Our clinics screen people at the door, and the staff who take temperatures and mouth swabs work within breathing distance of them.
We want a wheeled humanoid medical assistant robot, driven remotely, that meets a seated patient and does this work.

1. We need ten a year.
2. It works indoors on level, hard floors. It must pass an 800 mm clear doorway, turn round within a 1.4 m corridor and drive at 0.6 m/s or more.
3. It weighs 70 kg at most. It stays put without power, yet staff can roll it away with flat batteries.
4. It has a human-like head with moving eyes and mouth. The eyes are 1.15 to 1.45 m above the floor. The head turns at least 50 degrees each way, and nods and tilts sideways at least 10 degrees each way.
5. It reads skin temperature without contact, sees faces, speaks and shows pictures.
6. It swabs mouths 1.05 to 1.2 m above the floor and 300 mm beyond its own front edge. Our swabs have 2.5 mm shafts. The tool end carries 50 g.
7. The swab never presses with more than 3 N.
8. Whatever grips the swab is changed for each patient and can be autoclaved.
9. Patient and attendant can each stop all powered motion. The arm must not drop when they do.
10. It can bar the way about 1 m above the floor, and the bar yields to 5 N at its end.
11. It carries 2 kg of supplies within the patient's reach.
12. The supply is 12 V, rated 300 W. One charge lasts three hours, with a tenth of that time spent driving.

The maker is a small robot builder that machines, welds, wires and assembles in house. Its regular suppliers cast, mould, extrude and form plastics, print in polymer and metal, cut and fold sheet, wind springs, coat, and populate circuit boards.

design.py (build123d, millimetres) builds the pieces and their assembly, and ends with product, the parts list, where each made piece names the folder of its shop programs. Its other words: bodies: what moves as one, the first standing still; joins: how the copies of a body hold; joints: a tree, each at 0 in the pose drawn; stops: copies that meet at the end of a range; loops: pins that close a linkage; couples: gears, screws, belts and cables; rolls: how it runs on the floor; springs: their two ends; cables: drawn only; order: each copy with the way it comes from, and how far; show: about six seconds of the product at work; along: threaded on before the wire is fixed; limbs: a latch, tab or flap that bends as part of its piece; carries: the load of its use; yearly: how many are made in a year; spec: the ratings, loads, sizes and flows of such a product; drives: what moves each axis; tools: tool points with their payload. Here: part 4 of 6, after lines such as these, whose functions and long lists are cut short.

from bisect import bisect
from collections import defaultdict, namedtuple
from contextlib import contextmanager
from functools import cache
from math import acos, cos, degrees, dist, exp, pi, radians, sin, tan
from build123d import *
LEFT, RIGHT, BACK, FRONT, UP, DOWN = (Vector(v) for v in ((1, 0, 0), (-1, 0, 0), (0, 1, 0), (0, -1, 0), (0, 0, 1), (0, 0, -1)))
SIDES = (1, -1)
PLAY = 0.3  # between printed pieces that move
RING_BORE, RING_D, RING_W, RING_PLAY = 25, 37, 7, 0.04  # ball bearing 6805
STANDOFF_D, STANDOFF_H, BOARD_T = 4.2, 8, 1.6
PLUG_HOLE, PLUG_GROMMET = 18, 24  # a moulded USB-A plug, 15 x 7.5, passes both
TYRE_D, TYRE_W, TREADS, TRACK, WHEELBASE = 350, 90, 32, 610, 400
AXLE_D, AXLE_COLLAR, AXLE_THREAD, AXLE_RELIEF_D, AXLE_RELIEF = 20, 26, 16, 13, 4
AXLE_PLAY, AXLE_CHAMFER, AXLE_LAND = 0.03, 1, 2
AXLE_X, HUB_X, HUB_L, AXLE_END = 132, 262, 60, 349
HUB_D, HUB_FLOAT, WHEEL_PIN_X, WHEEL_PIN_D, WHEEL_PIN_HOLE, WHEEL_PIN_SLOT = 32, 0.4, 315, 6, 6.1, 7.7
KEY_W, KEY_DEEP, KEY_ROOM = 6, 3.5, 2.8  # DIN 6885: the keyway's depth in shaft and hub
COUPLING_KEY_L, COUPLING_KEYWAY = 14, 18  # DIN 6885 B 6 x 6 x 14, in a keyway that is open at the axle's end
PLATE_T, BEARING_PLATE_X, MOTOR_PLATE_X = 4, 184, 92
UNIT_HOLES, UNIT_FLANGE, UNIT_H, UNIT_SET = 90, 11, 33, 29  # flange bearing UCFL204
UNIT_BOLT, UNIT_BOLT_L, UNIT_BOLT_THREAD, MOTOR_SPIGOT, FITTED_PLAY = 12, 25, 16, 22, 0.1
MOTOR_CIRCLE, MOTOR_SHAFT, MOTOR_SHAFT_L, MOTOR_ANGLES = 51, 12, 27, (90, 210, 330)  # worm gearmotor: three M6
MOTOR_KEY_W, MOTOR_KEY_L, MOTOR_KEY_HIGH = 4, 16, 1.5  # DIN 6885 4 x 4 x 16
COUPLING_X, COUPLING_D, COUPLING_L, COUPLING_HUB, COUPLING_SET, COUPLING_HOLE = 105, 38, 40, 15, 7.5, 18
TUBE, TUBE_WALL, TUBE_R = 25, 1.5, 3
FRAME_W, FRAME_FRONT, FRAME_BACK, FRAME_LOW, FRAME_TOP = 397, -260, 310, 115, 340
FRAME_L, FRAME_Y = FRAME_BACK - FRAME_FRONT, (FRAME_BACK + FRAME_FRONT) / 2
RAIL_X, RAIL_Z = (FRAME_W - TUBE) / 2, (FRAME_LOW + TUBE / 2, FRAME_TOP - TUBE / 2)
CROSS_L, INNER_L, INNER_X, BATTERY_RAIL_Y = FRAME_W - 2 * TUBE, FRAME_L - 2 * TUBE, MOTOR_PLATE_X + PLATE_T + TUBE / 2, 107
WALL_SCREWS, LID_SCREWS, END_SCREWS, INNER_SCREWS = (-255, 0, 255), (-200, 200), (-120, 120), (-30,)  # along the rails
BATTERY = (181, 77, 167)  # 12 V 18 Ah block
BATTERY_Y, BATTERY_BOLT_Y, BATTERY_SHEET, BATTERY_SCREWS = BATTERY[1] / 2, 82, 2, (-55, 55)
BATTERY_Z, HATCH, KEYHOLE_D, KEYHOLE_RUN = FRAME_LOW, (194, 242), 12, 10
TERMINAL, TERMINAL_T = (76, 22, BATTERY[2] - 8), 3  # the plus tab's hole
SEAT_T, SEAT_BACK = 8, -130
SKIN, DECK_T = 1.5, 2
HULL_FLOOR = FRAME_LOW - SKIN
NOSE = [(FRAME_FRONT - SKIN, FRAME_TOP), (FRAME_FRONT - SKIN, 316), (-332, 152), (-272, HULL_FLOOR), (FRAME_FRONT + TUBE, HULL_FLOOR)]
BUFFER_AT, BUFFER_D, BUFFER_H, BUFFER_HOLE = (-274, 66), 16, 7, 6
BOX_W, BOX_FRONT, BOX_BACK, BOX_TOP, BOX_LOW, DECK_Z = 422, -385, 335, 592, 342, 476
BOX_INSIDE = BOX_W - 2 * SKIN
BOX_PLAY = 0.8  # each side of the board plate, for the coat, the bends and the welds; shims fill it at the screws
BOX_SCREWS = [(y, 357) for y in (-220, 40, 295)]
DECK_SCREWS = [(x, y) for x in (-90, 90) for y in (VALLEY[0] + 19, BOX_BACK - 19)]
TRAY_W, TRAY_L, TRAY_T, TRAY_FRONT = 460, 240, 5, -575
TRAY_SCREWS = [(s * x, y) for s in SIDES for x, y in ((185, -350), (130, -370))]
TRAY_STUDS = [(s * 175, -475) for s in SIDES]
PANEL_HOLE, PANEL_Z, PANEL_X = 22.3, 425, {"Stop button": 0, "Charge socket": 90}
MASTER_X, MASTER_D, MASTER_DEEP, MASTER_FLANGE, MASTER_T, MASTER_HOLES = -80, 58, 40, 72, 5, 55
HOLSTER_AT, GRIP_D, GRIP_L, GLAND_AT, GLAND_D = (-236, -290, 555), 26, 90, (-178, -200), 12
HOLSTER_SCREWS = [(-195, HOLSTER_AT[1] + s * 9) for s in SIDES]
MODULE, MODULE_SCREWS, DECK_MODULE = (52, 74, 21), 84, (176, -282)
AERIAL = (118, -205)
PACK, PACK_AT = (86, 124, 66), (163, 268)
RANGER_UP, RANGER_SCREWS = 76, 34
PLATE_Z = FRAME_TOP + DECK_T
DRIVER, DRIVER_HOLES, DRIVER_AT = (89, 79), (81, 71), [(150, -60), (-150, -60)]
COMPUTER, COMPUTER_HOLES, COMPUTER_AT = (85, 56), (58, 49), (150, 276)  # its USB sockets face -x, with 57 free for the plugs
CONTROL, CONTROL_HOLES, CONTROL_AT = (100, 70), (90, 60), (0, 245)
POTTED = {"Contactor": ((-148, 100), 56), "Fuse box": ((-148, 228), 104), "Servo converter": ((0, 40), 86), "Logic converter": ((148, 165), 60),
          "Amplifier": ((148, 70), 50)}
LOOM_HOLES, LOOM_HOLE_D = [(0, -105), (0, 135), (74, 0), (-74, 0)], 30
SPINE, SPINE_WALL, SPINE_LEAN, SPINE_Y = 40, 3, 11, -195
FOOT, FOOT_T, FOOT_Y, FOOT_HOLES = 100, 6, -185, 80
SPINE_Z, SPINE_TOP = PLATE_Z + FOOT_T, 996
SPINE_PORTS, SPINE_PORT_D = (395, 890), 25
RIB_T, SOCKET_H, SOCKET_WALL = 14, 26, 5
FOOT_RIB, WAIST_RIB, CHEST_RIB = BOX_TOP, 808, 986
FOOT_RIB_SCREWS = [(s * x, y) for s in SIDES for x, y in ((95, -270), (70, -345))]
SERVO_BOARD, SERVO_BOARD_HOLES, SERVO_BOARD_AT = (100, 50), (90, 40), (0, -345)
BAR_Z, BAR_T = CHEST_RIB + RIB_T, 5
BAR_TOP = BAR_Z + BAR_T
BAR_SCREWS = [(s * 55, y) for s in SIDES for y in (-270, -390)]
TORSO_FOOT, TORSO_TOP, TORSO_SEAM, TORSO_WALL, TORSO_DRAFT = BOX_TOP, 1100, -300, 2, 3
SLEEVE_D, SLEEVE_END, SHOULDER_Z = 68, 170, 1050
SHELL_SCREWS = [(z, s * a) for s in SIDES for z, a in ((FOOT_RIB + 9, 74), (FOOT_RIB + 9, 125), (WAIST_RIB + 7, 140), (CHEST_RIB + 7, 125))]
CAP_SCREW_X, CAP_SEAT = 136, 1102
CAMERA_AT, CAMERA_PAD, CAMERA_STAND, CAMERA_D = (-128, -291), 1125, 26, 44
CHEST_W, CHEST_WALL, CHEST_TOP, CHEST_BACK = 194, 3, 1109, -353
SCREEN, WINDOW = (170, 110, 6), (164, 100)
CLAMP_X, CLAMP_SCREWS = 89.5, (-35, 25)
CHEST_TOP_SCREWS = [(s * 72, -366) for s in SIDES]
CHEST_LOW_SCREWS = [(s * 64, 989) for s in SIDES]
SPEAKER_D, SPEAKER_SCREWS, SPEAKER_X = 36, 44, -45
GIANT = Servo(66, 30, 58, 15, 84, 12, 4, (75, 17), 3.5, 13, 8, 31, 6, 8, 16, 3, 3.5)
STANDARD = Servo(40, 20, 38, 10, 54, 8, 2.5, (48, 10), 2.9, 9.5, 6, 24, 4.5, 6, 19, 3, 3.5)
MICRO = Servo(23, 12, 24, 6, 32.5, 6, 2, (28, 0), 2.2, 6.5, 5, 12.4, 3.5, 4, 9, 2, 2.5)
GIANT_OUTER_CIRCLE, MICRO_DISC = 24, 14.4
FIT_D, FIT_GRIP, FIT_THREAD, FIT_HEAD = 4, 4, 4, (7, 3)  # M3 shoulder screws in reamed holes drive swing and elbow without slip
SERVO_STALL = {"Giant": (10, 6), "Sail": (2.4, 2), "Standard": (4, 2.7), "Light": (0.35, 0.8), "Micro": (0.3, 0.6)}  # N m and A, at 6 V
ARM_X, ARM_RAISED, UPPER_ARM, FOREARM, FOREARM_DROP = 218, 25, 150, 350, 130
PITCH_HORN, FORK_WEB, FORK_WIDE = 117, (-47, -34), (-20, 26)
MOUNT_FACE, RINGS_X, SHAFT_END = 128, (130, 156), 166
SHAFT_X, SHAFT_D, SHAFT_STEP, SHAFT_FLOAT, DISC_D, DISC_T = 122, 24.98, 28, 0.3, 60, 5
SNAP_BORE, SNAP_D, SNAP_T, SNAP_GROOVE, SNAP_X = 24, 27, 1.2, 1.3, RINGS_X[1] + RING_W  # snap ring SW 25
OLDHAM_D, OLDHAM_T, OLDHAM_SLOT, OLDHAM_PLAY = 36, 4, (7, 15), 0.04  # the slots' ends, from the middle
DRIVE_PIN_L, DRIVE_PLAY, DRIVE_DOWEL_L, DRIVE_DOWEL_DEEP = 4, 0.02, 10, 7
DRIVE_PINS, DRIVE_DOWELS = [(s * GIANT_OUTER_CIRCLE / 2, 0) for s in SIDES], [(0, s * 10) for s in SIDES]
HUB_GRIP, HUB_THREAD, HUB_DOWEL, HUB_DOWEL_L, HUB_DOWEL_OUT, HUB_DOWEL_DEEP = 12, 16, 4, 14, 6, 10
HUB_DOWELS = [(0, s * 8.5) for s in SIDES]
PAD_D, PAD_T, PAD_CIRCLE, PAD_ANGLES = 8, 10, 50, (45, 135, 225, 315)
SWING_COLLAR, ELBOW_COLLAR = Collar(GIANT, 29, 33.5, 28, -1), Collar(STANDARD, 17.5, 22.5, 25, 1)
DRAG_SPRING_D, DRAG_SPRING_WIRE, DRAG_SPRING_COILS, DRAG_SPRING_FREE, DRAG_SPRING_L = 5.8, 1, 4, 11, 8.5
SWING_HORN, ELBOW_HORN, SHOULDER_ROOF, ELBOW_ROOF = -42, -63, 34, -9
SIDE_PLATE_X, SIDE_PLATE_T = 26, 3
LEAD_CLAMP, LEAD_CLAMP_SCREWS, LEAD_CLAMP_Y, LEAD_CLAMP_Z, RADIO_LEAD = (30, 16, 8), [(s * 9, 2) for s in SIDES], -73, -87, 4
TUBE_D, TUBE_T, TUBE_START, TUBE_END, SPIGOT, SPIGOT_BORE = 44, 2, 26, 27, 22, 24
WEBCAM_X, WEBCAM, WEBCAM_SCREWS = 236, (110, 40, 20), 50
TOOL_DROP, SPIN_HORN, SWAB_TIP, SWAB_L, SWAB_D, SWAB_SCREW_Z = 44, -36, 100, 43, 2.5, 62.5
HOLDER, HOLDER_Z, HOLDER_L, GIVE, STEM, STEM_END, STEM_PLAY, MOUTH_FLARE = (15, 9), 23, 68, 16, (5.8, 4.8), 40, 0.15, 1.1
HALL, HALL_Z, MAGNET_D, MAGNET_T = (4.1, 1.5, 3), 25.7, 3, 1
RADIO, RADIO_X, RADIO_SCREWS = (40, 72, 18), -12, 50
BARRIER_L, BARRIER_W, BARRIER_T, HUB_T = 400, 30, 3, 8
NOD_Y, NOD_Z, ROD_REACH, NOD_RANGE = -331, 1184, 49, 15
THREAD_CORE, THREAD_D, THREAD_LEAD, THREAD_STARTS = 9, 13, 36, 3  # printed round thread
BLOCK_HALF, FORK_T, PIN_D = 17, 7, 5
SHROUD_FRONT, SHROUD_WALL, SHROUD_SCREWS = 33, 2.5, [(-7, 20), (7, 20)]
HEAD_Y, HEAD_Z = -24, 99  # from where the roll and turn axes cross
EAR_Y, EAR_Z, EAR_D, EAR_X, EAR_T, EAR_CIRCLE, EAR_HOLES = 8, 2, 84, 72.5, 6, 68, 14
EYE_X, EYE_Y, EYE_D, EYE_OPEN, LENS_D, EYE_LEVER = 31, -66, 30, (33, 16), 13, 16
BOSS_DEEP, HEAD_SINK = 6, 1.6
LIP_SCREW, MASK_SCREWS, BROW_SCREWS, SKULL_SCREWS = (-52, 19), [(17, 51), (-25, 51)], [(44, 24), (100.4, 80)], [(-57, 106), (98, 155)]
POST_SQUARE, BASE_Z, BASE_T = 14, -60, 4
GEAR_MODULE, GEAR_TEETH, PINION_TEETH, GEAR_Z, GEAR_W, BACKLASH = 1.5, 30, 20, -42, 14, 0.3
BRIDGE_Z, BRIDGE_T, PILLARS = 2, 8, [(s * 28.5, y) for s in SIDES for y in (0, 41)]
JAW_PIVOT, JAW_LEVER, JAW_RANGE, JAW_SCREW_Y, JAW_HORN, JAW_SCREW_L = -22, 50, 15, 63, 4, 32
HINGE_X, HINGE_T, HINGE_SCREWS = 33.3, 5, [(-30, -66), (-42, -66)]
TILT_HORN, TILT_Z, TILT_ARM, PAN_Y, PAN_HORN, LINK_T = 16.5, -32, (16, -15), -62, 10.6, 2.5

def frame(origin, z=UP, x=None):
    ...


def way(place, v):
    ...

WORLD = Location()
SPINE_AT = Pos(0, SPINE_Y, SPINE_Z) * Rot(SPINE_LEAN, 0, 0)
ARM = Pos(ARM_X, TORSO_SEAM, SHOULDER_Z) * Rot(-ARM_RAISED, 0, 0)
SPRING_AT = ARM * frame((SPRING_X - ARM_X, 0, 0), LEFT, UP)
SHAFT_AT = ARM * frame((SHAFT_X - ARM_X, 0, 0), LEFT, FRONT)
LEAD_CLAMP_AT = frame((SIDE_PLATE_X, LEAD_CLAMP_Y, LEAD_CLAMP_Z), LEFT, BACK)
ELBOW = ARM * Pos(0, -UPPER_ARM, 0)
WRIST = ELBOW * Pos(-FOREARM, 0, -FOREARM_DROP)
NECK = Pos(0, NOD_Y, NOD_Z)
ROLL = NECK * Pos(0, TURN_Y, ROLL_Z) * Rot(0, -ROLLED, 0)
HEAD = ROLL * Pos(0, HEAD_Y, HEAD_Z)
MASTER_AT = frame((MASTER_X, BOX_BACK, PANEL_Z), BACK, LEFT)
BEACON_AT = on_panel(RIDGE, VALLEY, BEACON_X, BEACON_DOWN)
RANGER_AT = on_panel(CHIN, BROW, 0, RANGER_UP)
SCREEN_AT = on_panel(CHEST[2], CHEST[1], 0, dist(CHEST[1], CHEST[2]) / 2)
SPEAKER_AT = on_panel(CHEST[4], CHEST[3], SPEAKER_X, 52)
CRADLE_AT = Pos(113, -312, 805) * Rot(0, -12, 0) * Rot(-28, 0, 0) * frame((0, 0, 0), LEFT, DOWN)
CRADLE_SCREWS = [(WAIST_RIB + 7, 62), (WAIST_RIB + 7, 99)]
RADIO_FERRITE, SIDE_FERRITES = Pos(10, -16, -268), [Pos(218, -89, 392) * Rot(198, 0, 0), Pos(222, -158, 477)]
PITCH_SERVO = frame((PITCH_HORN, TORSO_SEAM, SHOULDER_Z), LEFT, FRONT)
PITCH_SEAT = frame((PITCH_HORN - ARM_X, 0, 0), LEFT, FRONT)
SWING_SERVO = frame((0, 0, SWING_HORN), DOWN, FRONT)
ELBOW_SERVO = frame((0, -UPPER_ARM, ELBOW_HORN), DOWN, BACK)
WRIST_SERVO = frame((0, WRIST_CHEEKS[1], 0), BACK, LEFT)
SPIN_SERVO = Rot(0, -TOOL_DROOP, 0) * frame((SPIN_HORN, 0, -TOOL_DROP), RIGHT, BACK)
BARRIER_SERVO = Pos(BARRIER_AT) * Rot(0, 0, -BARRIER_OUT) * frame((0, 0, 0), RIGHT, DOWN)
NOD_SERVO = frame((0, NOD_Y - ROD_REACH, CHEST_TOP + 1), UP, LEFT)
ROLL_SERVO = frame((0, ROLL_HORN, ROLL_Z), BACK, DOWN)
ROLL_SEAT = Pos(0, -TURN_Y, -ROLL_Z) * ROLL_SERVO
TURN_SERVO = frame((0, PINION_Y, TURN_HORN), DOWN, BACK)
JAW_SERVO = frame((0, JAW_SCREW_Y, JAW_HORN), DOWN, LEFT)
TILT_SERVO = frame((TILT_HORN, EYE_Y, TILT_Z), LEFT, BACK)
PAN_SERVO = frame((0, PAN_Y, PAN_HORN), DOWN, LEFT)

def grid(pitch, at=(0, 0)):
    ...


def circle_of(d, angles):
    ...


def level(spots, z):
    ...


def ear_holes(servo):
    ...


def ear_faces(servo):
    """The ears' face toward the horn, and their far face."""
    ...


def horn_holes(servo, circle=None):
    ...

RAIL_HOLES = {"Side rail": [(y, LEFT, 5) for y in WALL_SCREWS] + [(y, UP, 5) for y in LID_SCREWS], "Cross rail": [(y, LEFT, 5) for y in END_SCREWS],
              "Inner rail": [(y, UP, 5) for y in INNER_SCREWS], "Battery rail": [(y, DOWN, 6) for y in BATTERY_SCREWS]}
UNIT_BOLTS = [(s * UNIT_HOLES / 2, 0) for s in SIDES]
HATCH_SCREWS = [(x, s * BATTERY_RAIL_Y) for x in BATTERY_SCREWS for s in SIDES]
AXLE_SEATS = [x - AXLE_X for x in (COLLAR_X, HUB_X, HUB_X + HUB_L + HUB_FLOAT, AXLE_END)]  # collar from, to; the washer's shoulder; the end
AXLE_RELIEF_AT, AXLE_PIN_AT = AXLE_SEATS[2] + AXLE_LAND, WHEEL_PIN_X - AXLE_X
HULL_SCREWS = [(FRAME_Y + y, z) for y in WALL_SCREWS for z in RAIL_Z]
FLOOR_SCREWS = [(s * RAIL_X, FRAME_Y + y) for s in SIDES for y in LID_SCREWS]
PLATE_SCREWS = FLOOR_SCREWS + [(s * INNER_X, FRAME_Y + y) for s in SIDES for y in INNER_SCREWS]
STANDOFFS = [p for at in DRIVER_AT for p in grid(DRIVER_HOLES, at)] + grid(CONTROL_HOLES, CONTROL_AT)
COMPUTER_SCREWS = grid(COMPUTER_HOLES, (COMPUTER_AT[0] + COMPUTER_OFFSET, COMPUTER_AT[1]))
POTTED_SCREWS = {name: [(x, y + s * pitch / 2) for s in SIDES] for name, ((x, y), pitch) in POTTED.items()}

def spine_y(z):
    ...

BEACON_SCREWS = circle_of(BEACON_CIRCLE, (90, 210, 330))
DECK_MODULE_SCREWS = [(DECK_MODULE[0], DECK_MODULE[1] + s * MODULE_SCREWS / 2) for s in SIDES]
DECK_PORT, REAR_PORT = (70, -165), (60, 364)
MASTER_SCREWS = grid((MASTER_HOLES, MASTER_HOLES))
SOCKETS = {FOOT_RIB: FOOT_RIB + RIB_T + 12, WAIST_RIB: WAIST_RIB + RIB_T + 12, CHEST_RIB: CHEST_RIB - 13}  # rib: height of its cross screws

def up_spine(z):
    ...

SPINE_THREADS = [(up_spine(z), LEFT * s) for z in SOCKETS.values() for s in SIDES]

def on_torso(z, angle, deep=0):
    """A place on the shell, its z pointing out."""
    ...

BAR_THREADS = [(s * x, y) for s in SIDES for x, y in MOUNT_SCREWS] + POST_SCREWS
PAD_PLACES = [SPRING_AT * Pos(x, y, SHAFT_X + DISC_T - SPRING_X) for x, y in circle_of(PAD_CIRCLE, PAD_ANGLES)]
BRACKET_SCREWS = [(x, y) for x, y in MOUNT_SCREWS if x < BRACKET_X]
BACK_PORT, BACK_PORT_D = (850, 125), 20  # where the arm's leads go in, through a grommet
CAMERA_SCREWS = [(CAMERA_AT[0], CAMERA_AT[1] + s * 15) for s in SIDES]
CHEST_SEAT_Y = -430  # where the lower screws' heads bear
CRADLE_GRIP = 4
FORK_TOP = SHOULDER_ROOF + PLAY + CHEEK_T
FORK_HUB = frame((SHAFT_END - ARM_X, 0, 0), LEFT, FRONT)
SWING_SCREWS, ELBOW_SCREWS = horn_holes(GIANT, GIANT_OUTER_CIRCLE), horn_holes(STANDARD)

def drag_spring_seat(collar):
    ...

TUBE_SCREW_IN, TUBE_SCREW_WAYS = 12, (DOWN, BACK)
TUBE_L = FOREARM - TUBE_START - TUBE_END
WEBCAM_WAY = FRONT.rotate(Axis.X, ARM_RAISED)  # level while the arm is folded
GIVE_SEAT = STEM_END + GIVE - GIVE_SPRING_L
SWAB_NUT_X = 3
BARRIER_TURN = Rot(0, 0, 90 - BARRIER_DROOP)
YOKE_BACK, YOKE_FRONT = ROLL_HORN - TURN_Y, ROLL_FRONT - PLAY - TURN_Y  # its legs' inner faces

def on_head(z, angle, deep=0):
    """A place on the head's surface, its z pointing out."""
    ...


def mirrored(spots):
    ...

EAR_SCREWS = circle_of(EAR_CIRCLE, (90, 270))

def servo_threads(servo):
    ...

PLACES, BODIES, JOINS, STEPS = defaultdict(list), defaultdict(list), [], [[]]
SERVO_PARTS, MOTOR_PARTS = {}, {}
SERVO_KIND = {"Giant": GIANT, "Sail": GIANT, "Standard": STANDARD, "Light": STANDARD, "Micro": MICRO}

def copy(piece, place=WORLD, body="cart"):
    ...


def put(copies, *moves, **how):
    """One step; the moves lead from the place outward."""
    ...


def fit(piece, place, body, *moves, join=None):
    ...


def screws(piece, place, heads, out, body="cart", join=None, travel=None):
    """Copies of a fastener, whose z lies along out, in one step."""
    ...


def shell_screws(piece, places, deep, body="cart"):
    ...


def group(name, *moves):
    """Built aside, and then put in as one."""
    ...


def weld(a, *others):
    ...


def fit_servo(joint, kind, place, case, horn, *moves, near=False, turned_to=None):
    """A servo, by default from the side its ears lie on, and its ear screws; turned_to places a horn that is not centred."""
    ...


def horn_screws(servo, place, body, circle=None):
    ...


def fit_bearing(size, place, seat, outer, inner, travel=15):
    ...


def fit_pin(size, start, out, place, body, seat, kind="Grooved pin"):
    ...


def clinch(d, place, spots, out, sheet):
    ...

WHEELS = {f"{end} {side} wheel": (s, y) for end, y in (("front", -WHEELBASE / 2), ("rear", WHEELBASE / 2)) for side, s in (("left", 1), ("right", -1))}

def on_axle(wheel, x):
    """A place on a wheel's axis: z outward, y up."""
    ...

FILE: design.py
def weld_frame():
    """MIG welded in a jig and coated; then the rivet nuts are set."""
    def side_rail(s, z, lid):
        return fit("Side rail", frame((s * RAIL_X, FRAME_Y, z), lid, LEFT * s), "cart", UP * 40)

    def cross_rail(piece, y, z, rails, up=UP, face=None):
        name = fit(piece, frame((0, y, z), up, face or (BACK if y > 0 else FRONT)), "cart", UP * 40)
        weld(name, *rails)
        return name

    ends = (FRAME_FRONT + TUBE / 2, FRAME_BACK - TUBE / 2)
    lower = [side_rail(s, RAIL_Z[0], DOWN) for s in SIDES]
    for s in SIDES:
        cross_rail("Battery rail", s * BATTERY_RAIL_Y, RAIL_Z[0], lower)
    cross_rail("Cross rail", ends[0], RAIL_Z[0], lower, BACK, DOWN)
    cross_rail("Cross rail", ends[1], RAIL_Z[0], lower)
    plates = {wheel: fit("Bearing plate", on_axle(wheel, BEARING_PLATE_X), "cart", UP * 40) for wheel in WHEELS}
    upper = [side_rail(s, RAIL_Z[1], UP) for s in SIDES]
    for wheel, plate in plates.items():
        weld(plate, lower[WHEELS[wheel][0] < 0], upper[WHEELS[wheel][0] < 0])
    cross = [cross_rail("Cross rail", y, RAIL_Z[1], upper) for y in ends]
    inner = [fit("Inner rail", Pos(s * INNER_X, FRAME_Y, RAIL_Z[1]), "cart", UP * 40) for s in SIDES]
    for name in inner:
        weld(name, *cross)
    for wheel, (s, _) in WHEELS.items():
        weld(fit("Motor plate", on_axle(wheel, MOTOR_PLATE_X), "cart", RIGHT * s * 20, UP * 220), inner[s < 0])
    weld(fit("Spine seat", Pos(0, FOOT_Y, FRAME_TOP - SEAT_T), "cart", UP * 30), cross[0], *inner)
    for piece, holes in RAIL_HOLES.items():
        for k, place in enumerate(PLACES[piece], 1):
            for face, d in {(tuple(face), d): 0 for _, face, d in holes}:
                spots = [BACK * y + side * TUBE / 2 for y, side, _ in holes if tuple(side) == face]
                screws(f"Rivet nut M{d}", place, spots, Vector(face), join=(f"{piece}-{k}", "crimp"), travel=15)


def fit_drive(wheel):
    s, y = WHEELS[wheel]
    out, inward = LEFT * s, BACK * (-1 if y > 0 else 1)
    motor, coupling = on_axle(wheel, MOTOR_PLATE_X), on_axle(wheel, COUPLING_X)
    MOTOR_PARTS[wheel] = put([copy("Gearmotor", motor), copy("Gearmotor shaft", motor, wheel)], out * -36, inward * (30 if s > 0 > y else 6), DOWN * 260)
    screws("Hex bolt M6x12", motor, level(circle_of(MOTOR_CIRCLE, MOTOR_ANGLES), PLATE_T), UP)
    fit("Oldham coupling", coupling, wheel, out * 26, inward * 100, out * 120)
    outer, inner = on_axle(wheel, BEARING_PLATE_X + PLATE_T), on_axle(wheel, BEARING_PLATE_X) * Rot(0, 180, 0)
    put([copy("Flange bearing", inner), copy("Flange bearing insert", inner, wheel)], inward * 130, out * 120)
    put([copy("Flange bearing", outer), copy("Flange bearing insert", outer, wheel)], out * 50)
    screws("Unit bolt", outer, level(UNIT_BOLTS, UNIT_FLANGE), UP, travel=45)
    # The key lies in the coupling's keyway, and the axle's open keyway slides over it
    fit("Coupling key", on_axle(wheel, AXLE_X + COUPLING_KEY_L / 2) * frame((0, AXLE_D / 2 - KEY_DEEP, 0), BACK, UP), wheel, DOWN * 4, out * 100)
    fit("Stub axle", on_axle(wheel, AXLE_X), wheel, out * 120)
    for hole in level(UNIT_BOLTS, UNIT_FLANGE):  # tightened once the axle has lined up both inserts
        nut = inner * Pos(hole)
        fit("Lock nut M10", nut, "cart", out * -17, inward * -130 if abs(nut.position.Y) > abs(y) else UP * 220)
    tip = (AXLE_D - AXLE_PLAY) / 2 + 6
    for place in (inner, outer):
        screws("Set screw M6x6", place, [(0, tip, UNIT_SET)], BACK, wheel)
    screws("Set screw M6x12", coupling, [(0, MOTOR_SHAFT / 2 + MOTOR_KEY_HIGH + 12, COUPLING_SET)], BACK, wheel, travel=20)
    screws("Set screw M6x6", coupling, [(0, AXLE_D / 2 - KEY_DEEP + KEY_W + 6, COUPLING_L - COUPLING_SET)], BACK, wheel, travel=15)


def fit_wheel(wheel):
    out = LEFT * WHEELS[wheel][0]
    put([copy(piece, on_axle(wheel, TRACK / 2), wheel) for piece in ("Tyre", "Rim")], out * 110)
    fit("Washer M16", on_axle(wheel, HUB_X + HUB_L + HUB_FLOAT), wheel, out * 50)
    fit("Lock nut M16", on_axle(wheel, HUB_X + HUB_L + HUB_FLOAT + 3), wheel, out * 50)
    fit("Wheel pin", on_axle(wheel, WHEEL_PIN_X) * frame((0, HUB_D / 2, 0), BACK, LEFT), wheel, UP * 40, out * 60, join=(f"Rim-{len(PLACES['Rim'])}", "snap"))


def fit_hull():
    wall = "Body screw M5x12"
    fit("Hull floor", WORLD, "cart", Vector(0, 30, -30))
    screws(wall, WORLD, level(FLOOR_SCREWS, HULL_FLOOR), DOWN)
    screws(wall, WORLD, [(x, FRAME_BACK + SKIN, z) for x in END_SCREWS for z in RAIL_Z], BACK)
    fit("Hull nose", WORLD, "cart", FRONT * 60)
    screws(wall, WORLD, [(x, NOSE[0][0], RAIL_Z[1]) for x in END_SCREWS], FRONT)
    screws(wall, WORLD, [(x, FRAME_FRONT + TUBE / 2, HULL_FLOOR) for x in END_SCREWS], DOWN)
    for s in SIDES:
        side = fit("Hull side", frame((FRAME_W / 2 if s > 0 else -FRAME_W / 2 - SKIN, 0, 0), LEFT, BACK), "cart", LEFT * s * 170)
        screws("Skirt buffer", WORLD, [(s * FRAME_W / 2, *BUFFER_AT)], RIGHT * s, join=(side, "snap"), travel=10)
        screws(wall, WORLD, [(s * (FRAME_W / 2 + SKIN), y, z) for y, z in HULL_SCREWS], LEFT * s)


def fit_batteries():
    """The drive battery in front, the logic battery behind, with their terminals turned away from each other; they go in from below, on their tray."""
    under, top = BATTERY_Z - BATTERY_SHEET, BATTERY_Z + BATTERY[2]
    with group("battery pack", DOWN * 200):
        tray = fit("Battery tray", Pos(0, 0, under), "cart")
        clinch(6, WORLD, [(0, s * BATTERY_BOLT_Y, under) for s in SIDES], DOWN, tray)
        for s, amps in ((-1, 80), (1, 15)):
            place = Pos(0, s * BATTERY_Y, BATTERY_Z) * Rot(0, 0, 90 - 90 * s)
            plus = place * frame((-TERMINAL[0], *TERMINAL[1:]), FRONT, LEFT)
            with group(f"battery {amps} A", UP * 40):
                fit("Battery", place, "cart")
                fit(f"Terminal fuse {amps} A", plus, "cart", UP * 20)
                screws("Button screw M5x10", plus, [(0, 0, -TERMINAL_T)], DOWN, travel=20)
        fit("Battery bar", Pos(0, 0, top), "cart", UP * 50)
        screws("Threaded rod M6x185", WORLD, [(0, s * BATTERY_BOLT_Y, top + 11) for s in SIDES], UP)
        screws("Lock nut M6", WORLD, [(0, s * BATTERY_BOLT_Y, top + BATTERY_SHEET) for s in SIDES], UP, travel=20)
    screws("Button screw M6x16", WORLD, level(HATCH_SCREWS, under), DOWN)


def fit_electrics():
    with group("board plate", UP * 40):
        plate = fit("Board plate", WORLD, "cart")
        for s in SIDES:
            clinch(5, WORLD, [(s * (BOX_INSIDE / 2 - BOX_PLAY - DECK_T), y, z) for y, z in BOX_SCREWS], RIGHT * s, plate)
        clinch(4, WORLD, level(sum(POTTED_SCREWS.values(), []), FRAME_TOP), DOWN, plate)
        screws("Standoff M3x8", WORLD, level(STANDOFFS, FRAME_TOP), UP, join=(plate, "press"))
        screws("Standoff M2.5x8", WORLD, level(COMPUTER_SCREWS, FRAME_TOP), UP, join=(plate, "press"))
        screws("Grommet 30", WORLD, level(LOOM_HOLES, PLATE_Z), UP, travel=10)
    screws("Body screw M5x12", WORLD, level(PLATE_SCREWS, PLATE_Z), UP)
    seat = FRAME_TOP + STANDOFF_H
    for piece, at in [("Motor driver", at) for at in DRIVER_AT] + [("Control board", CONTROL_AT)]:
        fit(piece, Pos(*at, seat), "cart", UP * 30)
    fit("Computer", Pos(*COMPUTER_AT, seat) * Rot(0, 0, 180), "cart", UP * 30)
    screws("Cap screw M3x6", WORLD, level(STANDOFFS, seat + BOARD_T), UP)
    screws("Cap screw M2.5x6", WORLD, level(COMPUTER_SCREWS, seat + BOARD_T), UP)
    for piece, (at, _) in POTTED.items():
        fit(piece, Pos(*at, PLATE_Z) * Rot(0, 0, 90), "cart", UP * 30)
    screws("Button screw M4x8", WORLD, level(sum(POTTED_SCREWS.values(), []), PLATE_Z + 3), UP)


UP_SPINE = way(SPINE_AT, UP)


def spine_grommet(k):
    out = FRONT if k else BACK
    screws(f"Grommet {SPINE_PORT_D}", SPINE_AT, [UP * up_spine(SPINE_PORTS[k]) + out * SPINE / 2], out, travel=10)


def fit_upper_box():
    with group("spine", UP * 30):
        foot = fit("Spine foot", Pos(0, FOOT_Y, PLATE_Z), "cart")
        weld(fit("Spine", SPINE_AT, "cart", UP * 30), foot)  # TIG
    screws("Cap screw M8x16", WORLD, level(grid((FOOT_HOLES, FOOT_HOLES), (0, FOOT_Y)), SPINE_Z), UP)
    spine_grommet(0)
    with group("upper box", UP_SPINE * 700):
        front = fit("Box front", WORLD, "cart")
        fit("Clinch stud M4x10", Pos(*AERIAL, BOX_TOP - SKIN), "cart", DOWN * 14, join=(front, "press"))
        sides = [fit(piece, WORLD, "cart", out * 170) for piece, out in (("Box side left", LEFT), ("Box side right", RIGHT))]
        back = fit("Box back", WORLD, "cart", BACK * 50)
        weld(front, *sides)  # TIG, ground flush
        weld(back, *sides)
        for d, place, spots, sheet in ((5, Pos(0, 0, BOX_TOP), TRAY_SCREWS + FOOT_RIB_SCREWS, front), (3, Pos(0, 0, BOX_TOP), DECK_MODULE_SCREWS + HOLSTER_SCREWS, front),
                                       (3, RANGER_AT, [(s * RANGER_SCREWS / 2, 0) for s in SIDES], front), (5, MASTER_AT, MASTER_SCREWS, back),
                                       (5, Pos(0, 0, DECK_Z), DECK_SCREWS[::2], front), (5, Pos(0, 0, DECK_Z), DECK_SCREWS[1::2], back)):
            screws(f"Rivet nut M{d}", place, level(spots, 0), UP, join=(sheet, "crimp"), travel=15)  # set from outside, after coating
        put([copy("Beacon base", BEACON_AT), copy("Beacon dome", BEACON_AT)], way(BEACON_AT, UP) * 30)
        screws("Button screw M4x10", BEACON_AT, level(BEACON_SCREWS, -SKIN), DOWN)
        screws(f"Grommet {PLUG_GROMMET}", WORLD, [(*DECK_PORT, BOX_TOP)], UP, travel=10)
        screws(f"Grommet {PLUG_GROMMET}", WORLD, [(REAR_PORT[0], BOX_BACK, REAR_PORT[1])], BACK, travel=10)
        fit("Range sensor", RANGER_AT, "cart", way(RANGER_AT, UP) * 20)
        screws("Button screw M3x8", RANGER_AT, [(s * RANGER_SCREWS / 2, 0, 2.5) for s in SIDES], UP)
        for piece, x in PANEL_X.items():
            fit(piece, frame((x, BOX_BACK, PANEL_Z), BACK, LEFT), "cart", BACK * 60)
        screws("Panel nut", WORLD, [(x, BOX_BACK - SKIN, PANEL_Z) for x in PANEL_X.values()], FRONT, travel=55)
        fit("Master switch", MASTER_AT, "cart", BACK * 60)
        screws("Body screw M5x12", MASTER_AT, level(MASTER_SCREWS, MASTER_T), UP)
        fit("Gland M12", Pos(*GLAND_AT, BOX_TOP), "cart", UP * 20)
        screws("Gland nut", WORLD, [(*GLAND_AT, BOX_TOP - SKIN)], DOWN, travel=15)
    for s in SIDES:
        put([copy("Shim", frame((s * (BOX_INSIDE / 2 - BOX_PLAY), y, z), LEFT * s, BACK * s)) for y, z in BOX_SCREWS], DOWN * 30)
        screws("Body screw M5x10", WORLD, [(s * BOX_W / 2, y, z) for y, z in BOX_SCREWS], LEFT * s)
    holster = fit("Stop holster", WORLD, "cart", UP * 30)
    screws("Button screw M3x10", WORLD, level(HOLSTER_SCREWS, BOX_TOP + 4), UP)
    fit("Hand stop", Pos(HOLSTER_AT), "cart", UP * (GRIP_L + 50), join=(holster, "rests"))
    fit("Rear deck", WORLD, "cart", UP * 30)
    screws("Body screw M5x10", WORLD, level(DECK_SCREWS, DECK_Z + DECK_T), UP)
    fit("Swab pack", Pos(*PACK_AT, DECK_Z + DECK_T), "cart", UP * 30, join=("Rear deck-1", "rests"))


def fit_module(place):
    fit("Blue module", place * Rot(0, 0, 90), "cart", way(place, BACK) * 80 if place is CRADLE_AT else UP * 30)
    screws("Tapping screw 2.9x9.5" if place is CRADLE_AT else "Button screw M3x8", place, [(0, s * MODULE_SCREWS / 2, 3) for s in SIDES], UP)


def fit_shoulder():
    with group("arm mount", UP * 30):
        mount = fit("Arm mount", WORLD, "cart")
        inner, outer = (frame((x, TORSO_SEAM, SHOULDER_Z), LEFT) for x in RINGS_X)
        fit_bearing(6805, inner, mount, "cart", "shoulder", 45)
        fit("Bearing spacer", inner * Pos(0, 0, RING_W), "cart", LEFT * 40)
        fit_bearing(6805, outer, mount, "cart", "shoulder")
        put([copy("Brake spring", place * Pos(0, 0, PAD_T)) for place in PAD_PLACES], RIGHT * 30)
        put([copy("Brake pad", place) for place in PAD_PLACES], RIGHT * 15)
        with group("shoulder shaft", RIGHT * 62):
            shaft = fit("Shoulder shaft", SHAFT_AT, "shoulder")
            screws(f"Dowel {HUB_DOWEL}x{HUB_DOWEL_L}", SHAFT_AT, level(HUB_DOWELS, SHAFT_END - SHAFT_X + HUB_DOWEL_OUT - HUB_DOWEL_L), UP, "shoulder", (shaft, "press"))
            screws(f"Dowel {FIT_D}x{DRIVE_DOWEL_L}", SHAFT_AT, level(DRIVE_DOWELS, DRIVE_DOWEL_L - DRIVE_PIN_L), DOWN, "shoulder", (shaft, "press"))
        fit("Snap ring", SHAFT_AT * Pos(0, 0, SNAP_X - SHAFT_X), "shoulder", LEFT * 15, join=(shaft, "snap"))  # while a press holds the disc down on its pads
        # The fork is bolted on with the spring slack. Fork and shaft, which no servo holds yet, are then turned to wind it, and the pads keep them there;
        fit("Shoulder spring", SPRING_AT, "cart", LEFT * 30)
        fit("Shoulder fork", ARM, "shoulder", LEFT * 30)
        screws("Washer M8", ARM * FORK_HUB, [(0, 0, HUB_GRIP)], UP, "shoulder", travel=15)
        screws("Button screw M8x25", ARM * FORK_HUB, [(0, 0, HUB_GRIP + 1.6)], UP, "shoulder")
    fit("Pitch bracket", WORLD, "cart", UP * 30)
    screws("Cap screw M4x16", WORLD, level(BRACKET_SCREWS, BAR_TOP + 10), UP, travel=200)
    fit("Oldham disc", ARM * PITCH_SEAT * Pos(0, 0, (SHAFT_X - PITCH_HORN - OLDHAM_T) / 2), "shoulder", RIGHT * 5, UP * 80)
    with group("pitch servo", RIGHT * 30, UP * 90):
        SERVO_PARTS["shoulder pitch"] = put([copy("Giant servo", PITCH_SERVO), copy("Giant horn", ARM * PITCH_SEAT, "shoulder")])
        screws("Drive pin", ARM * PITCH_SEAT, level(DRIVE_PINS, 0), UP, "shoulder", travel=10)
    screws(f"Tapping screw {GIANT.screw}x{GIANT.screw_l}", PITCH_SERVO, level(ear_holes(GIANT), ear_faces(GIANT)[1]), DOWN)


def fit_torso():
    for piece, z in (("Foot rib", FOOT_RIB), ("Waist rib", WAIST_RIB), ("Chest rib", CHEST_RIB)):
        fit(piece, WORLD, "cart", UP_SPINE * (SPINE_TOP - z + 60))
        for s in SIDES:
            screws("Button screw M4x8", WORLD, [(s * (SPINE / 2 + SOCKET_WALL), spine_y(SOCKETS[z]), SOCKETS[z])], LEFT * s)
        if z == FOOT_RIB:
            screws("Washer M5", WORLD, level(FOOT_RIB_SCREWS, FOOT_RIB + 4), UP, travel=10)
            screws("Body screw M5x10", WORLD, level(FOOT_RIB_SCREWS, FOOT_RIB + 5), UP)
        if z == WAIST_RIB:
            spine_grommet(1)
            fit("Servo board", Pos(*SERVO_BOARD_AT, WAIST_RIB + RIB_T + 4), "cart", UP * 20)
            screws("Tapping screw 2.9x9.5", WORLD, level(grid(SERVO_BOARD_HOLES, SERVO_BOARD_AT), WAIST_RIB + RIB_T + 4 + BOARD_T), UP)
    fit("Shoulder bar", Pos(0, 0, BAR_Z), "cart", UP * 20)
    screws("Tapping screw 4.2x16", WORLD, level(BAR_SCREWS, BAR_TOP), UP)
    fit_shoulder()
    fit("Barrier mount", WORLD, "cart", UP * 30)
    fit("Neck post", WORLD, "cart", UP * 30)
    screws("Cap screw M4x10", WORLD, level([p for p in BAR_THREADS if p not in BRACKET_SCREWS], BAR_TOP + 5), UP, travel=200)
    fit_servo("neck nod", "Sail", NOD_SERVO, "cart", "nod screw")
    fit("Torso front", WORLD, "cart", FRONT * 160)
    shell_screws("Shell screw 2.9x13", [on_torso(z, angle) for z, angle in SHELL_SCREWS if abs(angle) < 90], -0.08)
    fit("Tray", Pos(0, 0, BOX_TOP), "cart", FRONT * 80)
    screws("Tray screw M5x12", WORLD, level(TRAY_SCREWS + TRAY_STUDS, BOX_TOP + TRAY_T), UP)
    screws("Lock nut M5", WORLD, level(TRAY_STUDS, BOX_TOP), DOWN, travel=15)
    fit_module(Pos(*DECK_MODULE, BOX_TOP))
    fit("Shoulder cap", WORLD, "cart", UP * 110)
    screws("Tapping screw 2.9x13", WORLD, [(s * CAP_SCREW_X, TORSO_SEAM, CAP_SEAT + 4) for s in SIDES], UP, travel=25)
    with group("chest", FRONT * 90):
        fit("Chest housing", WORLD, "cart")
        fit("Speaker", SPEAKER_AT * Pos(0, 0, -7), "cart", way(SPEAKER_AT, DOWN) * 12, BACK * 110)
        screws("Tapping screw 2.2x6.5", SPEAKER_AT, [(s * SPEAKER_SCREWS / 2, 0, -7 - BOARD_T) for s in SIDES], DOWN)
        fit("Screen", SCREEN_AT * Pos(0, 0, -CHEST_WALL), "cart", way(SCREEN_AT, DOWN) * 9, BACK * 120)
        behind = -CHEST_WALL - SCREEN[2] - 3
        for s in SIDES:
            fit("Screen clamp", SCREEN_AT * Pos(s * (CLAMP_X - 3), sum(CLAMP_SCREWS) / 2, behind) * Rot(0, 0, 90 - 90 * s), "cart", way(SCREEN_AT, DOWN) * 30)
        screws("Tapping screw 2.9x9.5", SCREEN_AT, [(s * CLAMP_X, y, behind) for s in SIDES for y in CLAMP_SCREWS], DOWN)
    screws("Shell screw 2.9x13", WORLD, level(CHEST_TOP_SCREWS, CHEST_TOP), UP)
    screws("Tapping screw 2.9x25", WORLD, [(x, CHEST_SEAT_Y, z) for x, z in CHEST_LOW_SCREWS], FRONT, travel=65)
    stand = Pos(*CAMERA_AT, CAMERA_PAD)
    with group("shoulder camera", UP * 20):
        fit("Camera stand", stand, "cart")
        put([copy(piece, stand * Pos(0, 0, CAMERA_STAND) * Rot(0, 0, 15)) for piece in ("Round camera", "Lens ring")], UP * 20)
        screws("Button screw M4x10", stand, [(0, 0, CAMERA_STAND - 4)], DOWN, travel=35)
    screws("Tapping screw 2.9x13", WORLD, level(CAMERA_SCREWS, CAMERA_PAD + 4), UP)

def fit_neck():
    fit("Nod screw", NOD_SERVO, "nod screw", UP * 20)
    horn_screws(GIANT, NOD_SERVO, "nod screw", GIANT_OUTER_CIRCLE)
    fit("Neck sleeve", NOD_SERVO, "nod screw", UP * 50, join=("Nod screw-1", "snap"))
    put([copy("Neck rod", NOD_SERVO, "neck rod")], UP * 30, lead=THREAD_LEAD, at=list(NOD_SERVO.position))
    with group("nod block", UP * 50):
        fit("Nod block", NECK, "nod block")
        fit_servo("neck roll", "Standard", NECK * ROLL_SERVO, "nod block", "neck", turned_to=ROLL * ROLL_SEAT)
    for s in SIDES:
        fit_pin("5x16", (s * (BLOCK_HALF - 4.7), 0, 0), LEFT * s, NECK, "cart", "Neck post-1")  # 4 proud, to be pulled
    fit_pin("5x24", (-12, -ROD_REACH, 0), LEFT, NECK, "neck rod", "Neck rod-1")
    yoke = fit("Roll yoke", ROLL, "neck", way(ROLL, UP) * 50)
    horn_screws(STANDARD, ROLL * ROLL_SEAT, "neck")
    fit_pin("5x16", (0, YOKE_FRONT + 5, 0), FRONT, ROLL, "neck", yoke)
    fit("Neck shroud", ROLL, "neck", BACK * 110)
    screws("Tapping screw 2.9x9.5", ROLL, [(x, YOKE_BACK + 10, z) for x, z in SHROUD_SCREWS], BACK, "neck", travel=50)


def fit_eyes():
    up, eyes = way(HEAD, UP), HEAD * Pos(0, EYE_Y, 0)
    fit_servo("eye tilt", "Micro", HEAD * TILT_SERVO, "head", "tilt crank")
    fit("Tilt crank", HEAD * TILT_SERVO, "tilt crank", way(HEAD, LEFT) * 8, up * -1 + way(HEAD, LEFT) * 30)
    horn_screws(MICRO, HEAD * TILT_SERVO, "tilt crank")
    carrier = fit("Eye carrier", eyes, "eye carrier", up * 30)
    fit_pin("3x20", (-10, 0, 0), LEFT, eyes, "head", "Head base-1")
    x = TILT_HORN + MICRO.grip + PLAY
    fit("Tilt link", eyes * frame((x, TILT_ARM[0], TILT_ARM[1] + TILT_Z / 2), LEFT, UP), "tilt link", way(HEAD, LEFT) * 25)
    for z, body in ((0, "eye carrier"), (TILT_Z, "tilt crank")):
        screws("Tapping screw 2.2x9.5", eyes, [(x + LINK_T + PLAY, TILT_ARM[0], TILT_ARM[1] + z)], LEFT, body)
    for s, body, sensor in ((1, "left eye", "Eye camera"), (-1, "right eye", "Thermometer")):  # the camera aims the thermometer
        eye = eyes * Pos(s * EYE_X, 0, 0)
        ball = fit("Eyeball", eye, body, FRONT * 40)
        fit(sensor, eye, body, FRONT * 15, join=(ball, "glue"))
        fit_pin("3x16", (0, 0, -14), UP, eye, "eye carrier", carrier)
    fit("Eye tie", eyes * Pos(0, EYE_LEVER, 5 + PLAY), "eye tie", up * 30)
    pan = HEAD * PAN_SERVO
    with group("pan servo", up * 40):
        SERVO_PARTS["eye pan"] = put([copy("Micro servo", pan, "eye carrier"), copy("Micro horn", pan, "pan crank")])
        fit("Pan crank", pan, "pan crank", up * -10)
        horn_screws(MICRO, pan, "pan crank")
    screws("Tapping screw 2.2x6.5", pan, level(ear_holes(MICRO), ear_faces(MICRO)[1]), DOWN, "eye carrier")


def fit_head():
    up, left = way(HEAD, UP), way(HEAD, LEFT)
    with group("head base", up * 40):
        base = fit("Head base", HEAD, "head")
        for z in (14, 7):
            fit_bearing(6805, HEAD * frame((0, -HEAD_Y, BASE_Z + z), DOWN), base, "head", "neck", 25)
        fit_eyes()
    fit("Turn gear", HEAD * Pos(0, -HEAD_Y, GEAR_Z), "neck", up * 60)
    screws("Tapping screw 4.2x16", HEAD, [(0, -HEAD_Y, GEAR_Z + GEAR_W)], UP, "neck")
    with group("servo bridge", up * 60):
        fit("Servo bridge", HEAD, "head")
        fit_servo("head turn", "Sail", HEAD * TURN_SERVO, "head", "pinion")
        fit("Turn pinion", HEAD * TURN_SERVO, "pinion", up * -20)
        horn_screws(GIANT, HEAD * TURN_SERVO, "pinion")
        fit_servo("jaw", "Light", HEAD * JAW_SERVO, "head", "jaw screw")
        fit("Jaw screw", HEAD * JAW_SERVO, "jaw screw", up * -20)
        horn_screws(STANDARD, HEAD * JAW_SERVO, "jaw screw")
        put([copy("Jaw nut", HEAD * JAW_SERVO, "jaw nut")], up * -16, lead=THREAD_LEAD, at=list((HEAD * JAW_SERVO).position))
    screws("Tapping screw 2.9x13", HEAD, level(PILLARS, BRIDGE_Z + 4), UP, "head", travel=115)
    fit_pin("4x80", (-40, JAW_LEVER, JAW_PIVOT), LEFT, HEAD, "jaw nut", "Jaw nut-1")
    for s in SIDES:
        fit_pin("4x12", (s * 26.5, 0, JAW_PIVOT), LEFT * s, HEAD, "head", base)
        fit("Jaw hinge", HEAD * frame((HINGE_X if s > 0 else -HINGE_X - HINGE_T, 0, 0), LEFT, BACK), "jaw", left * s * 40)
    fit("Jaw", HEAD, "jaw", FRONT * 80)
    for s in SIDES:
        screws("Tapping screw 2.9x13", HEAD, [(s * (HINGE_X + HINGE_T), y, z) for y, z in HINGE_SCREWS], LEFT * s, "jaw")
    for piece, spots, move in (("Lower face", mirrored([LIP_SCREW]), FRONT), ("Face plate", mirrored(MASK_SCREWS), FRONT),
                               ("Skull left", SKULL_SCREWS, left), ("Skull right", mirrored(SKULL_SCREWS)[1::2], -left),
                               ("Brow left", BROW_SCREWS, way(HEAD, (0.3, -0.6, 0.7))), ("Brow right", mirrored(BROW_SCREWS)[1::2], way(HEAD, (-0.3, -0.6, 0.7)))):
        fit(piece, HEAD, "head", move * 90)
        shell_screws("Tapping screw 2.2x9.5", [HEAD * on_head(*spot) for spot in spots], HEAD_SINK, "head")
    for s in SIDES:
        ear = HEAD * frame((s * EAR_X, EAR_Y, EAR_Z), LEFT * s, BACK)
        fit("Ear cover", ear, "head", left * s * 15)
        screws("Tapping screw 2.2x9.5", ear, level(EAR_SCREWS, EAR_T - 3), UP, "head")


def fit_collar(piece, collar, place):
    fit(piece, place, "upper arm", way(place, UP) * 20)
    seat = place * drag_spring_seat(collar)
    fit("Drag spring", seat, "upper arm", way(seat, UP) * 16)
    screws("Tapping screw 2.9x19", seat, [(0, 0, DRAG_SPRING_L)], UP, "upper arm")


def fit_swab(spin):
    """The holder is loaded on the bench, and pushed on until the barbs catch."""
    out, flat = way(spin, UP), way(spin, BACK)
    with group("swab holder", out * 40):
        holder = fit("Swab holder", spin, "swab holder")
        for s in SIDES:
            fit("Magnet", spin * frame((0, s * (HOLDER[1] / 2 - MAGNET_T), HALL_Z), BACK * s), "swab holder", flat * s * 5, join=(holder, "glue"))
        fit("Nut M3", spin * frame((SWAB_NUT_X, 0, SWAB_SCREW_Z), LEFT, BACK), "swab holder", flat * 10)
        fit("Swab", spin * Pos(0, 0, SWAB_TIP - SWAB_L), "swab holder", out * 20)
        screws("Set screw M3x6", spin, [(SWAB_D / 2 + 6, 0, SWAB_SCREW_Z)], LEFT, "swab holder")


def fit_arm():
    up = way(ARM, UP)
    with group("upper arm", LEFT * 60):
        upper = fit("Upper arm", ARM, "upper arm")
        fit_servo("shoulder swing", "Giant", ARM * SWING_SERVO, "upper arm", "shoulder", up * -110)
        fit_servo("elbow", "Standard", ARM * ELBOW_SERVO, "upper arm", "forearm")
        fit_collar("Swing collar", SWING_COLLAR, ARM * SWING_SERVO)
        fit_collar("Elbow collar", ELBOW_COLLAR, ARM * ELBOW_SERVO)
        swing_ring = fit_bearing(608, ARM * Pos(0, 0, SHOULDER_ROOF - 7), upper, "upper arm", "shoulder")
        elbow_ring = fit_bearing(608, ELBOW * Pos(0, 0, ELBOW_ROOF - 7), upper, "upper arm", "forearm")
        fit("Lead clamp", ARM * LEAD_CLAMP_AT, "upper arm", up * -30)
        screws("Black screw 2.9x9.5", ARM * LEAD_CLAMP_AT, level(LEAD_CLAMP_SCREWS, SIDE_PLATE_T), UP, "upper arm")
    screws("Shoulder screw", ARM * SWING_SERVO, level(SWING_SCREWS, 0), UP, "shoulder", travel=20)
    JOINS.append([fit_pin("8x15", (0, 0, SHOULDER_ROOF - 7), UP, ARM, "shoulder", "Shoulder fork-1", "Pull dowel"), swing_ring, "glue"])
    fit("Radio", ARM * Pos(RADIO_X, 0, FORK_TOP), "shoulder", up * 20)
    screws("Tapping screw 2.9x9.5", ARM, [(RADIO_X + s * RADIO_SCREWS / 2, 0, FORK_TOP + 3) for s in SIDES], UP, "shoulder")
    elbow = fit("Elbow housing", ELBOW, "forearm", way(ARM, FRONT) * 60)
    screws("Shoulder screw", ARM * ELBOW_SERVO, level(ELBOW_SCREWS, 0), UP, "forearm", travel=100)
    JOINS.append([fit_pin("8x15", (0, 0, ELBOW_ROOF - 7), UP, ELBOW, "forearm", elbow, "Pull dowel"), elbow_ring, "glue"])
    tube = ELBOW * Pos(-TUBE_START, 0, -FOREARM_DROP)
    with group("forearm", RIGHT * 30, FRONT * 60):
        fit("Forearm tube", tube, "forearm")
        webcam = ELBOW * frame((-WEBCAM_X, 0, -FOREARM_DROP), WEBCAM_WAY, LEFT)
        put([copy("Webcam", webcam, "forearm"), copy("Webcam face", webcam, "forearm")], FRONT * 30)
        screws("Button screw M4x10", webcam, [(s * WEBCAM_SCREWS / 2, 0, TUBE_D / 2 - TUBE_T - 0.35) for s in SIDES], DOWN, "forearm", travel=TUBE_D + 12)
        fit("Wrist knuckle", WRIST, "forearm", RIGHT * 40)
        for out in TUBE_SCREW_WAYS:
            screws("Tapping screw 2.9x9.5", tube, [Vector(TUBE_SCREW_IN - TUBE_L, 0, 0) + out * TUBE_D / 2], out, "forearm")
        fit_servo("wrist pitch", "Micro", WRIST * WRIST_SERVO, "forearm", "wrist")
        dome = fit("Wrist dome", WRIST, "wrist", RIGHT * 40)
        horn_screws(MICRO, WRIST * WRIST_SERVO, "wrist")
        fit_pin("3x12", (0, -TUBE_D / 2 + 10, 0), FRONT, WRIST, "wrist", dome)
        spin = WRIST * SPIN_SERVO
        fit_servo("swab spin", "Micro", spin, "wrist", "swab")
        foot = fit("Swab foot", spin, "swab", way(spin, UP) * 15)
        screws("Cap screw M2x6", spin, level(horn_holes(MICRO), MICRO.grip), UP, "swab", travel=STEM_END + 8)
        fit("Hall switch", spin * Pos(0, STEM[1] / 2 - 0.1, HALL_Z), "swab", way(spin, BACK) * 8, join=(foot, "glue"))
        fit("Swab spring", spin * Pos(0, 0, GIVE_SEAT), "swab", way(spin, UP) * 20, join=(foot, "glue"))
    for out in TUBE_SCREW_WAYS:
        screws("Tapping screw 2.9x9.5", tube, [Vector(-TUBE_SCREW_IN, 0, 0) + out * TUBE_D / 2], out, "forearm")
    fit_swab(spin)


def fit_barrier():
    out = way(BARRIER_SERVO, UP)
    fit_servo("barrier", "Standard", BARRIER_SERVO, "cart", "barrier")
    fit("Barrier hub", BARRIER_SERVO, "barrier", out * 15)
    horn_screws(STANDARD, BARRIER_SERVO, "barrier")
    fit("Barrier strip", BARRIER_SERVO * Pos(0, 0, HUB_T) * BARRIER_TURN, "barrier", out * 15)
    fit("Wide washer", BARRIER_SERVO * Pos(0, 0, HUB_T + BARRIER_T), "barrier", out * 15)
    screws("Tapping screw 4.2x9.5", BARRIER_SERVO, [(0, 0, HUB_T + BARRIER_T + 1.2)], UP, "barrier")


def close_torso():
    """The back goes on before the module cradle, and comes off after it: behind it lie the servo board, all its plugs and the pitch servo."""
    with group("torso back", BACK * 30, UP * 10, BACK * 62, UP * 250):
        fit("Torso back", WORLD, "cart")
        screws(f"Grommet {BACK_PORT_D}", on_torso(*BACK_PORT), [(0, 0, 0)], UP, travel=10)
    shell_screws("Shell screw 2.9x13", [on_torso(z, angle) for z, angle in SHELL_SCREWS if abs(angle) > 90], -0.08)
    fit("Module cradle", WORLD, "cart", LEFT * 40)
    shell_screws("Tapping screw 2.9x16", [on_torso(*spot) for spot in CRADLE_SCREWS], -CRADLE_GRIP)
    fit_module(CRADLE_AT)
    fit("Aerial", Pos(*AERIAL, BOX_TOP), "cart", UP * 20)
    put([copy("Ferrite", ARM * RADIO_FERRITE, "upper arm"), *[copy("Ferrite", place) for place in SIDE_FERRITES]], LEFT * 20)


weld_frame()
for wheel in WHEELS:
    fit_drive(wheel)
fit_hull()
for wheel in WHEELS:
    fit_wheel(wheel)
fit_batteries()
fit_electrics()
fit_upper_box()
fit_torso()
fit_neck()
fit_head()
fit_arm()
fit_barrier()
close_torso()


# ======================================================================== Pieces
WHITE, BLACK, STEEL, FRAME_PAINT, COAT = "white plastic", "black plastic", "zinc steel", "black paint", "white paint"
NYLON, SHEET, MILD = "PA12", "aluminium 5052-H32", "mild steel S235"


def made(material, finish, *names, **more):
    return {name: {"folder": name.lower().replace(" ", "_"), "material": material, "finish": finish, **more} for name in names}


def bought(what, finish, material, grams, threads=(), **more):
    return {"bought": what, "finish": finish, "material": material, "grams": grams, **({"threads": list(threads)} if threads else {}), **more}


def tapped(d, spots, along, depth, male=False, pitch=None):
    pitch = pitch or {2: 0.4, 3: 0.5, 4: 0.7, 5: 0.8, 6: 1, 8: 1.25, 10: 1.5, 12: 1.5, 16: 2}[d]
    return [{"male": male, "d": d, "pitch": pitch, "from": list(Vector(p)), "to": list(Vector(p) + along * depth)} for p in spots]


def servo_pieces(kind, size, ratio, grams, finish):
    servo, (torque, amps) = SERVO_KIND[kind], SERVO_STALL[kind]
    what = f"{size} serial-bus servo 6 V {amps:g} A, gears {ratio}:1, {torque:g} N m stall, with position and load read-back and set limits of speed and torque"
    return {f"{kind} servo": bought(what, finish, "PA6-GF30", grams),
            f"{kind} horn": bought(what, "aluminium", "aluminium 6061-T6", round(servo.horn_d ** 2 / 80), tapped(servo.bolt, level(servo_threads(servo), 0), DOWN, servo.horn_t))}


STANDARD_PARTS = {"Tapping screw": "TAPPING", "Shell screw": "TAPPING", "Black screw": "TAPPING", "Button screw": "ISO7380", "Body screw": "ISO7380",
                  "Tray screw": "ISO7380", "Cap screw": "ISO4762", "Hex bolt": "ISO4017", "Set screw": "ISO4026", "Lock nut": "ISO7040", "Washer": "ISO7089", "Nut": "ISO4032",
                  "Threaded rod": "ROD", "Clinch stud": "STUD", "Clinch nut": "CLINCH", "Standoff": "STANDOFF", "Dowel": "ISO2338", "Gland": "GLAND"}
HEAD_FINISH = {"Shell screw": COAT, "Body screw": COAT, "Black screw": "blackened steel"}
WHEEL = "pneumatic wheel 4.00-6, 350 x 90, hub 20 mm with a cross hole"
GEARMOTOR = "DC motor 12 V 100 W with worm gearbox 60:1, 40 rpm free, 12 N m at 8 A, 25 N m stalled, isolated brushes, thermal cut-out, keyed 12 mm shaft"
FLANGE_UNIT, BEACON, WEBCAM_UNIT = "flange bearing unit UCFL204, sealed", "LED warning beacon 12 V 5 W", "USB webcam 5 V 1 W"
BALL_CAMERA = "USB ball camera 5 V 1 W"
PANEL_THREAD = tapped(22, [(0, 0, 0)], DOWN, 16, True, 1)

PIECES = {
    **made(MILD, FRAME_PAINT, "Side rail", "Cross rail", "Battery rail", "Inner rail", "Bearing plate", "Motor plate", "Battery tray", "Battery bar"),
    **made(MILD, FRAME_PAINT, "Spine seat", threads=tapped(8, level(grid((FOOT_HOLES, FOOT_HOLES)), SEAT_T), DOWN, SEAT_T)),
    **made("steel C45", "blackened steel", "Stub axle", threads=tapped(AXLE_THREAD, [(0, 0, AXLE_SEATS[3])], DOWN, AXLE_SEATS[3] - AXLE_RELIEF_AT - AXLE_RELIEF, True)),
    **made("steel C45", "blackened steel", "Shoulder shaft", threads=tapped(8, [(0, 0, SHAFT_END - SHAFT_X)], DOWN, HUB_THREAD)),
    **made(SHEET, COAT, "Hull side", "Hull nose", "Hull floor", "Box side left", "Box side right", "Box front", "Box back", "Rear deck"),
    **made(SHEET, "aluminium", "Board plate", "Spine foot"),
    **made(SHEET, "aluminium", "Shoulder bar", threads=tapped(4, level(BAR_THREADS, BAR_T), DOWN, BAR_T)),
    **made("aluminium 6063-T6", "aluminium", "Spine", threads=[hole for z, face in SPINE_THREADS for hole in tapped(4, [UP * z + face * SPINE / 2], -face, SPINE_WALL)]),
    **made("brass C360", "brass", "Oldham disc"),
    **made("acrylic", "#4f86e8 plastic", "Tray"),
    **made("ABS", WHITE, "Torso front", "Torso back", "Barrier strip"),
    **made("PVC", WHITE, "Forearm tube"),
    **made("spring steel", "steel", "Shoulder spring", "Brake spring", "Drag spring"),
    **made("stainless spring steel 301", "steel", "Swab spring"),
    **made("FR4", "green plastic", "Control board"),
    **made("FR4", "blue plastic", "Servo board"),
    **made(NYLON, WHITE, "Foot rib", "Waist rib", "Chest rib", "Arm mount", "Barrier mount", "Neck post", "Shoulder cap", "Camera stand", "Chest housing",
           "Screen clamp", "Module cradle", "Shoulder fork", "Upper arm", "Elbow housing", "Wrist knuckle", "Wrist dome", "Barrier hub", "Nod screw",
           "Neck rod", "Nod block", "Roll yoke", "Neck shroud", "Face plate", "Lower face", "Brow left", "Brow right", "Skull left", "Skull right",
           "Ear cover", "Jaw", "Jaw hinge", "Jaw screw", "Jaw nut", "Head base", "Servo bridge", "Turn gear", "Turn pinion", "Eye carrier", "Eye tie",
           "Pan crank", "Tilt crank", "Tilt link", "Pitch bracket", "Bearing spacer", "Neck sleeve", "Swing collar", "Elbow collar", "Stop holster"),
    **made(NYLON, "#12a5b0 plastic", "Swab foot"),
    **made(NYLON, "#d9920f plastic", "Eyeball"),
    **made(NYLON, BLACK, "Lead clamp"),
    **made("resin", "#12a5b0 plastic", "Swab holder"),  # a biocompatible grade that bears the autoclave
    "Tyre": bought(WHEEL, "black rubber", "rubber", 1500),
    "Rim": bought(WHEEL, FRAME_PAINT, "steel", 850),
    "Wheel pin": bought("ball detent pin 6 x 32, with knob", STEEL, "steel", 13),
    "Unit bolt": bought("shoulder screw ISO 7379 12 x 25, M10", "blackened steel", "steel", 48, tapped(10, [(0, 0, -UNIT_BOLT_L)], DOWN, UNIT_BOLT_THREAD, True)),
    "Coupling key": bought("parallel key DIN 6885 B 6x6x14", "steel", "steel", 4),
    "Gearmotor": bought(GEARMOTOR, FRAME_PAINT, "steel", 1165, tapped(6, level(circle_of(MOTOR_CIRCLE, MOTOR_ANGLES), 0), DOWN, 12)),
    "Gearmotor shaft": bought(GEARMOTOR, "steel", "steel", 50),
    "Oldham coupling": bought("Oldham coupling D38 L40, keyed bores 12 and 20, 28 N m, takes 2.5 mm and 3 degrees", "aluminium", "aluminium 7075-T6", 90,
                              tapped(6, [(0, COUPLING_D / 2, COUPLING_SET)], FRONT, 11) + tapped(6, [(0, COUPLING_D / 2, COUPLING_L - COUPLING_SET)], FRONT, 6)),
    "Flange bearing": bought(FLANGE_UNIT, "dark grey paint", "cast iron", 340),
    "Flange bearing insert": bought(FLANGE_UNIT, "steel", "steel", 80, tapped(6, [(0, 14.5, UNIT_SET)], FRONT, 4.5)),
    "Battery": bought("sealed lead-acid battery 12 V 18 Ah", BLACK, "ABS", 5400),
    **{f"Terminal fuse {amps} A": bought(f"battery terminal fuse 32 V {amps} A, covered, M5", "red plastic", "PA6", 25, tapped(5, [(0, 0, 0)], UP, 9)) for amps in (80, 15)},
    "Motor driver": bought("dual motor driver module 12 V, 2 x 20 A, serial, with set current limit and ramp, current read-back and stall cut-out", "#5b2a86 plastic", "FR4", 70),
    "Computer": bought("single-board computer 5 V 3 A, 85 x 56", "green plastic", "FR4", 50),
    "Contactor": bought("two-pole contactor 12 V coil 3 W, 100 A", BLACK, "PBT-GF30", 180),
    "Fuse box": bought("blade fuse box 100 A with return bar, an XT90 and an XT60 battery socket: fuses 50 A, 20 A, 7.5 A, 1 A, two of 5 A with charge diodes",
                       BLACK, "PBT-GF30", 220),
    "Servo converter": bought("step-down converter 12 V to 6 V 30 A, which shuts off on overload or a short", "aluminium", "aluminium A380", 300),
    "Logic converter": bought("step-down converter 12 V to 5 V 5 A", "aluminium", "aluminium A380", 90),
    "Amplifier": bought("audio amplifier module 5 V 3 W", BLACK, "ABS", 30),
    "Stop button": bought("latching mushroom stop switch 22 mm, NC, 12 V 3 A", "red plastic", "PA6", 50, PANEL_THREAD),
    "Ferrite": bought("clip-on ferrite sleeve 10 x 34", "black plastic", "PA6", 6),
    "Hand stop": bought("hand-held latching mushroom stop switch, NC, 12 V 3 A, with its lead", "red plastic", "PA6", 70),
    "Master switch": bought("two-pole battery master switch, flange 72 x 72, 12 V 125 A", BLACK, "PA6", 190),
    "Gland nut": bought("gland lock nut M12x1.5", BLACK, "PA6", 1, tapped(GLAND_D, [(0, 0, 0)], UP, 5)),
    "Skirt buffer": bought("push-in rubber buffer 16 x 7 for a 6 mm hole", "light grey rubber", "rubber", 2),
    "Charge socket": bought("four-pole charge socket 22 mm with inhibit pin, 15 V 5 A", BLACK, "PA6", 25, PANEL_THREAD),
    "Panel nut": bought("panel nut M22x1", BLACK, "PA6", 3, tapped(22, [(0, 0, 0)], UP, 6, pitch=1)),
    **{f"Grommet {hole}": bought(f"rubber grommet for a {hole} mm hole", "black rubber", "rubber", hole // 10) for hole in (BACK_PORT_D, PLUG_GROMMET, SPINE_PORT_D, LOOM_HOLE_D)},
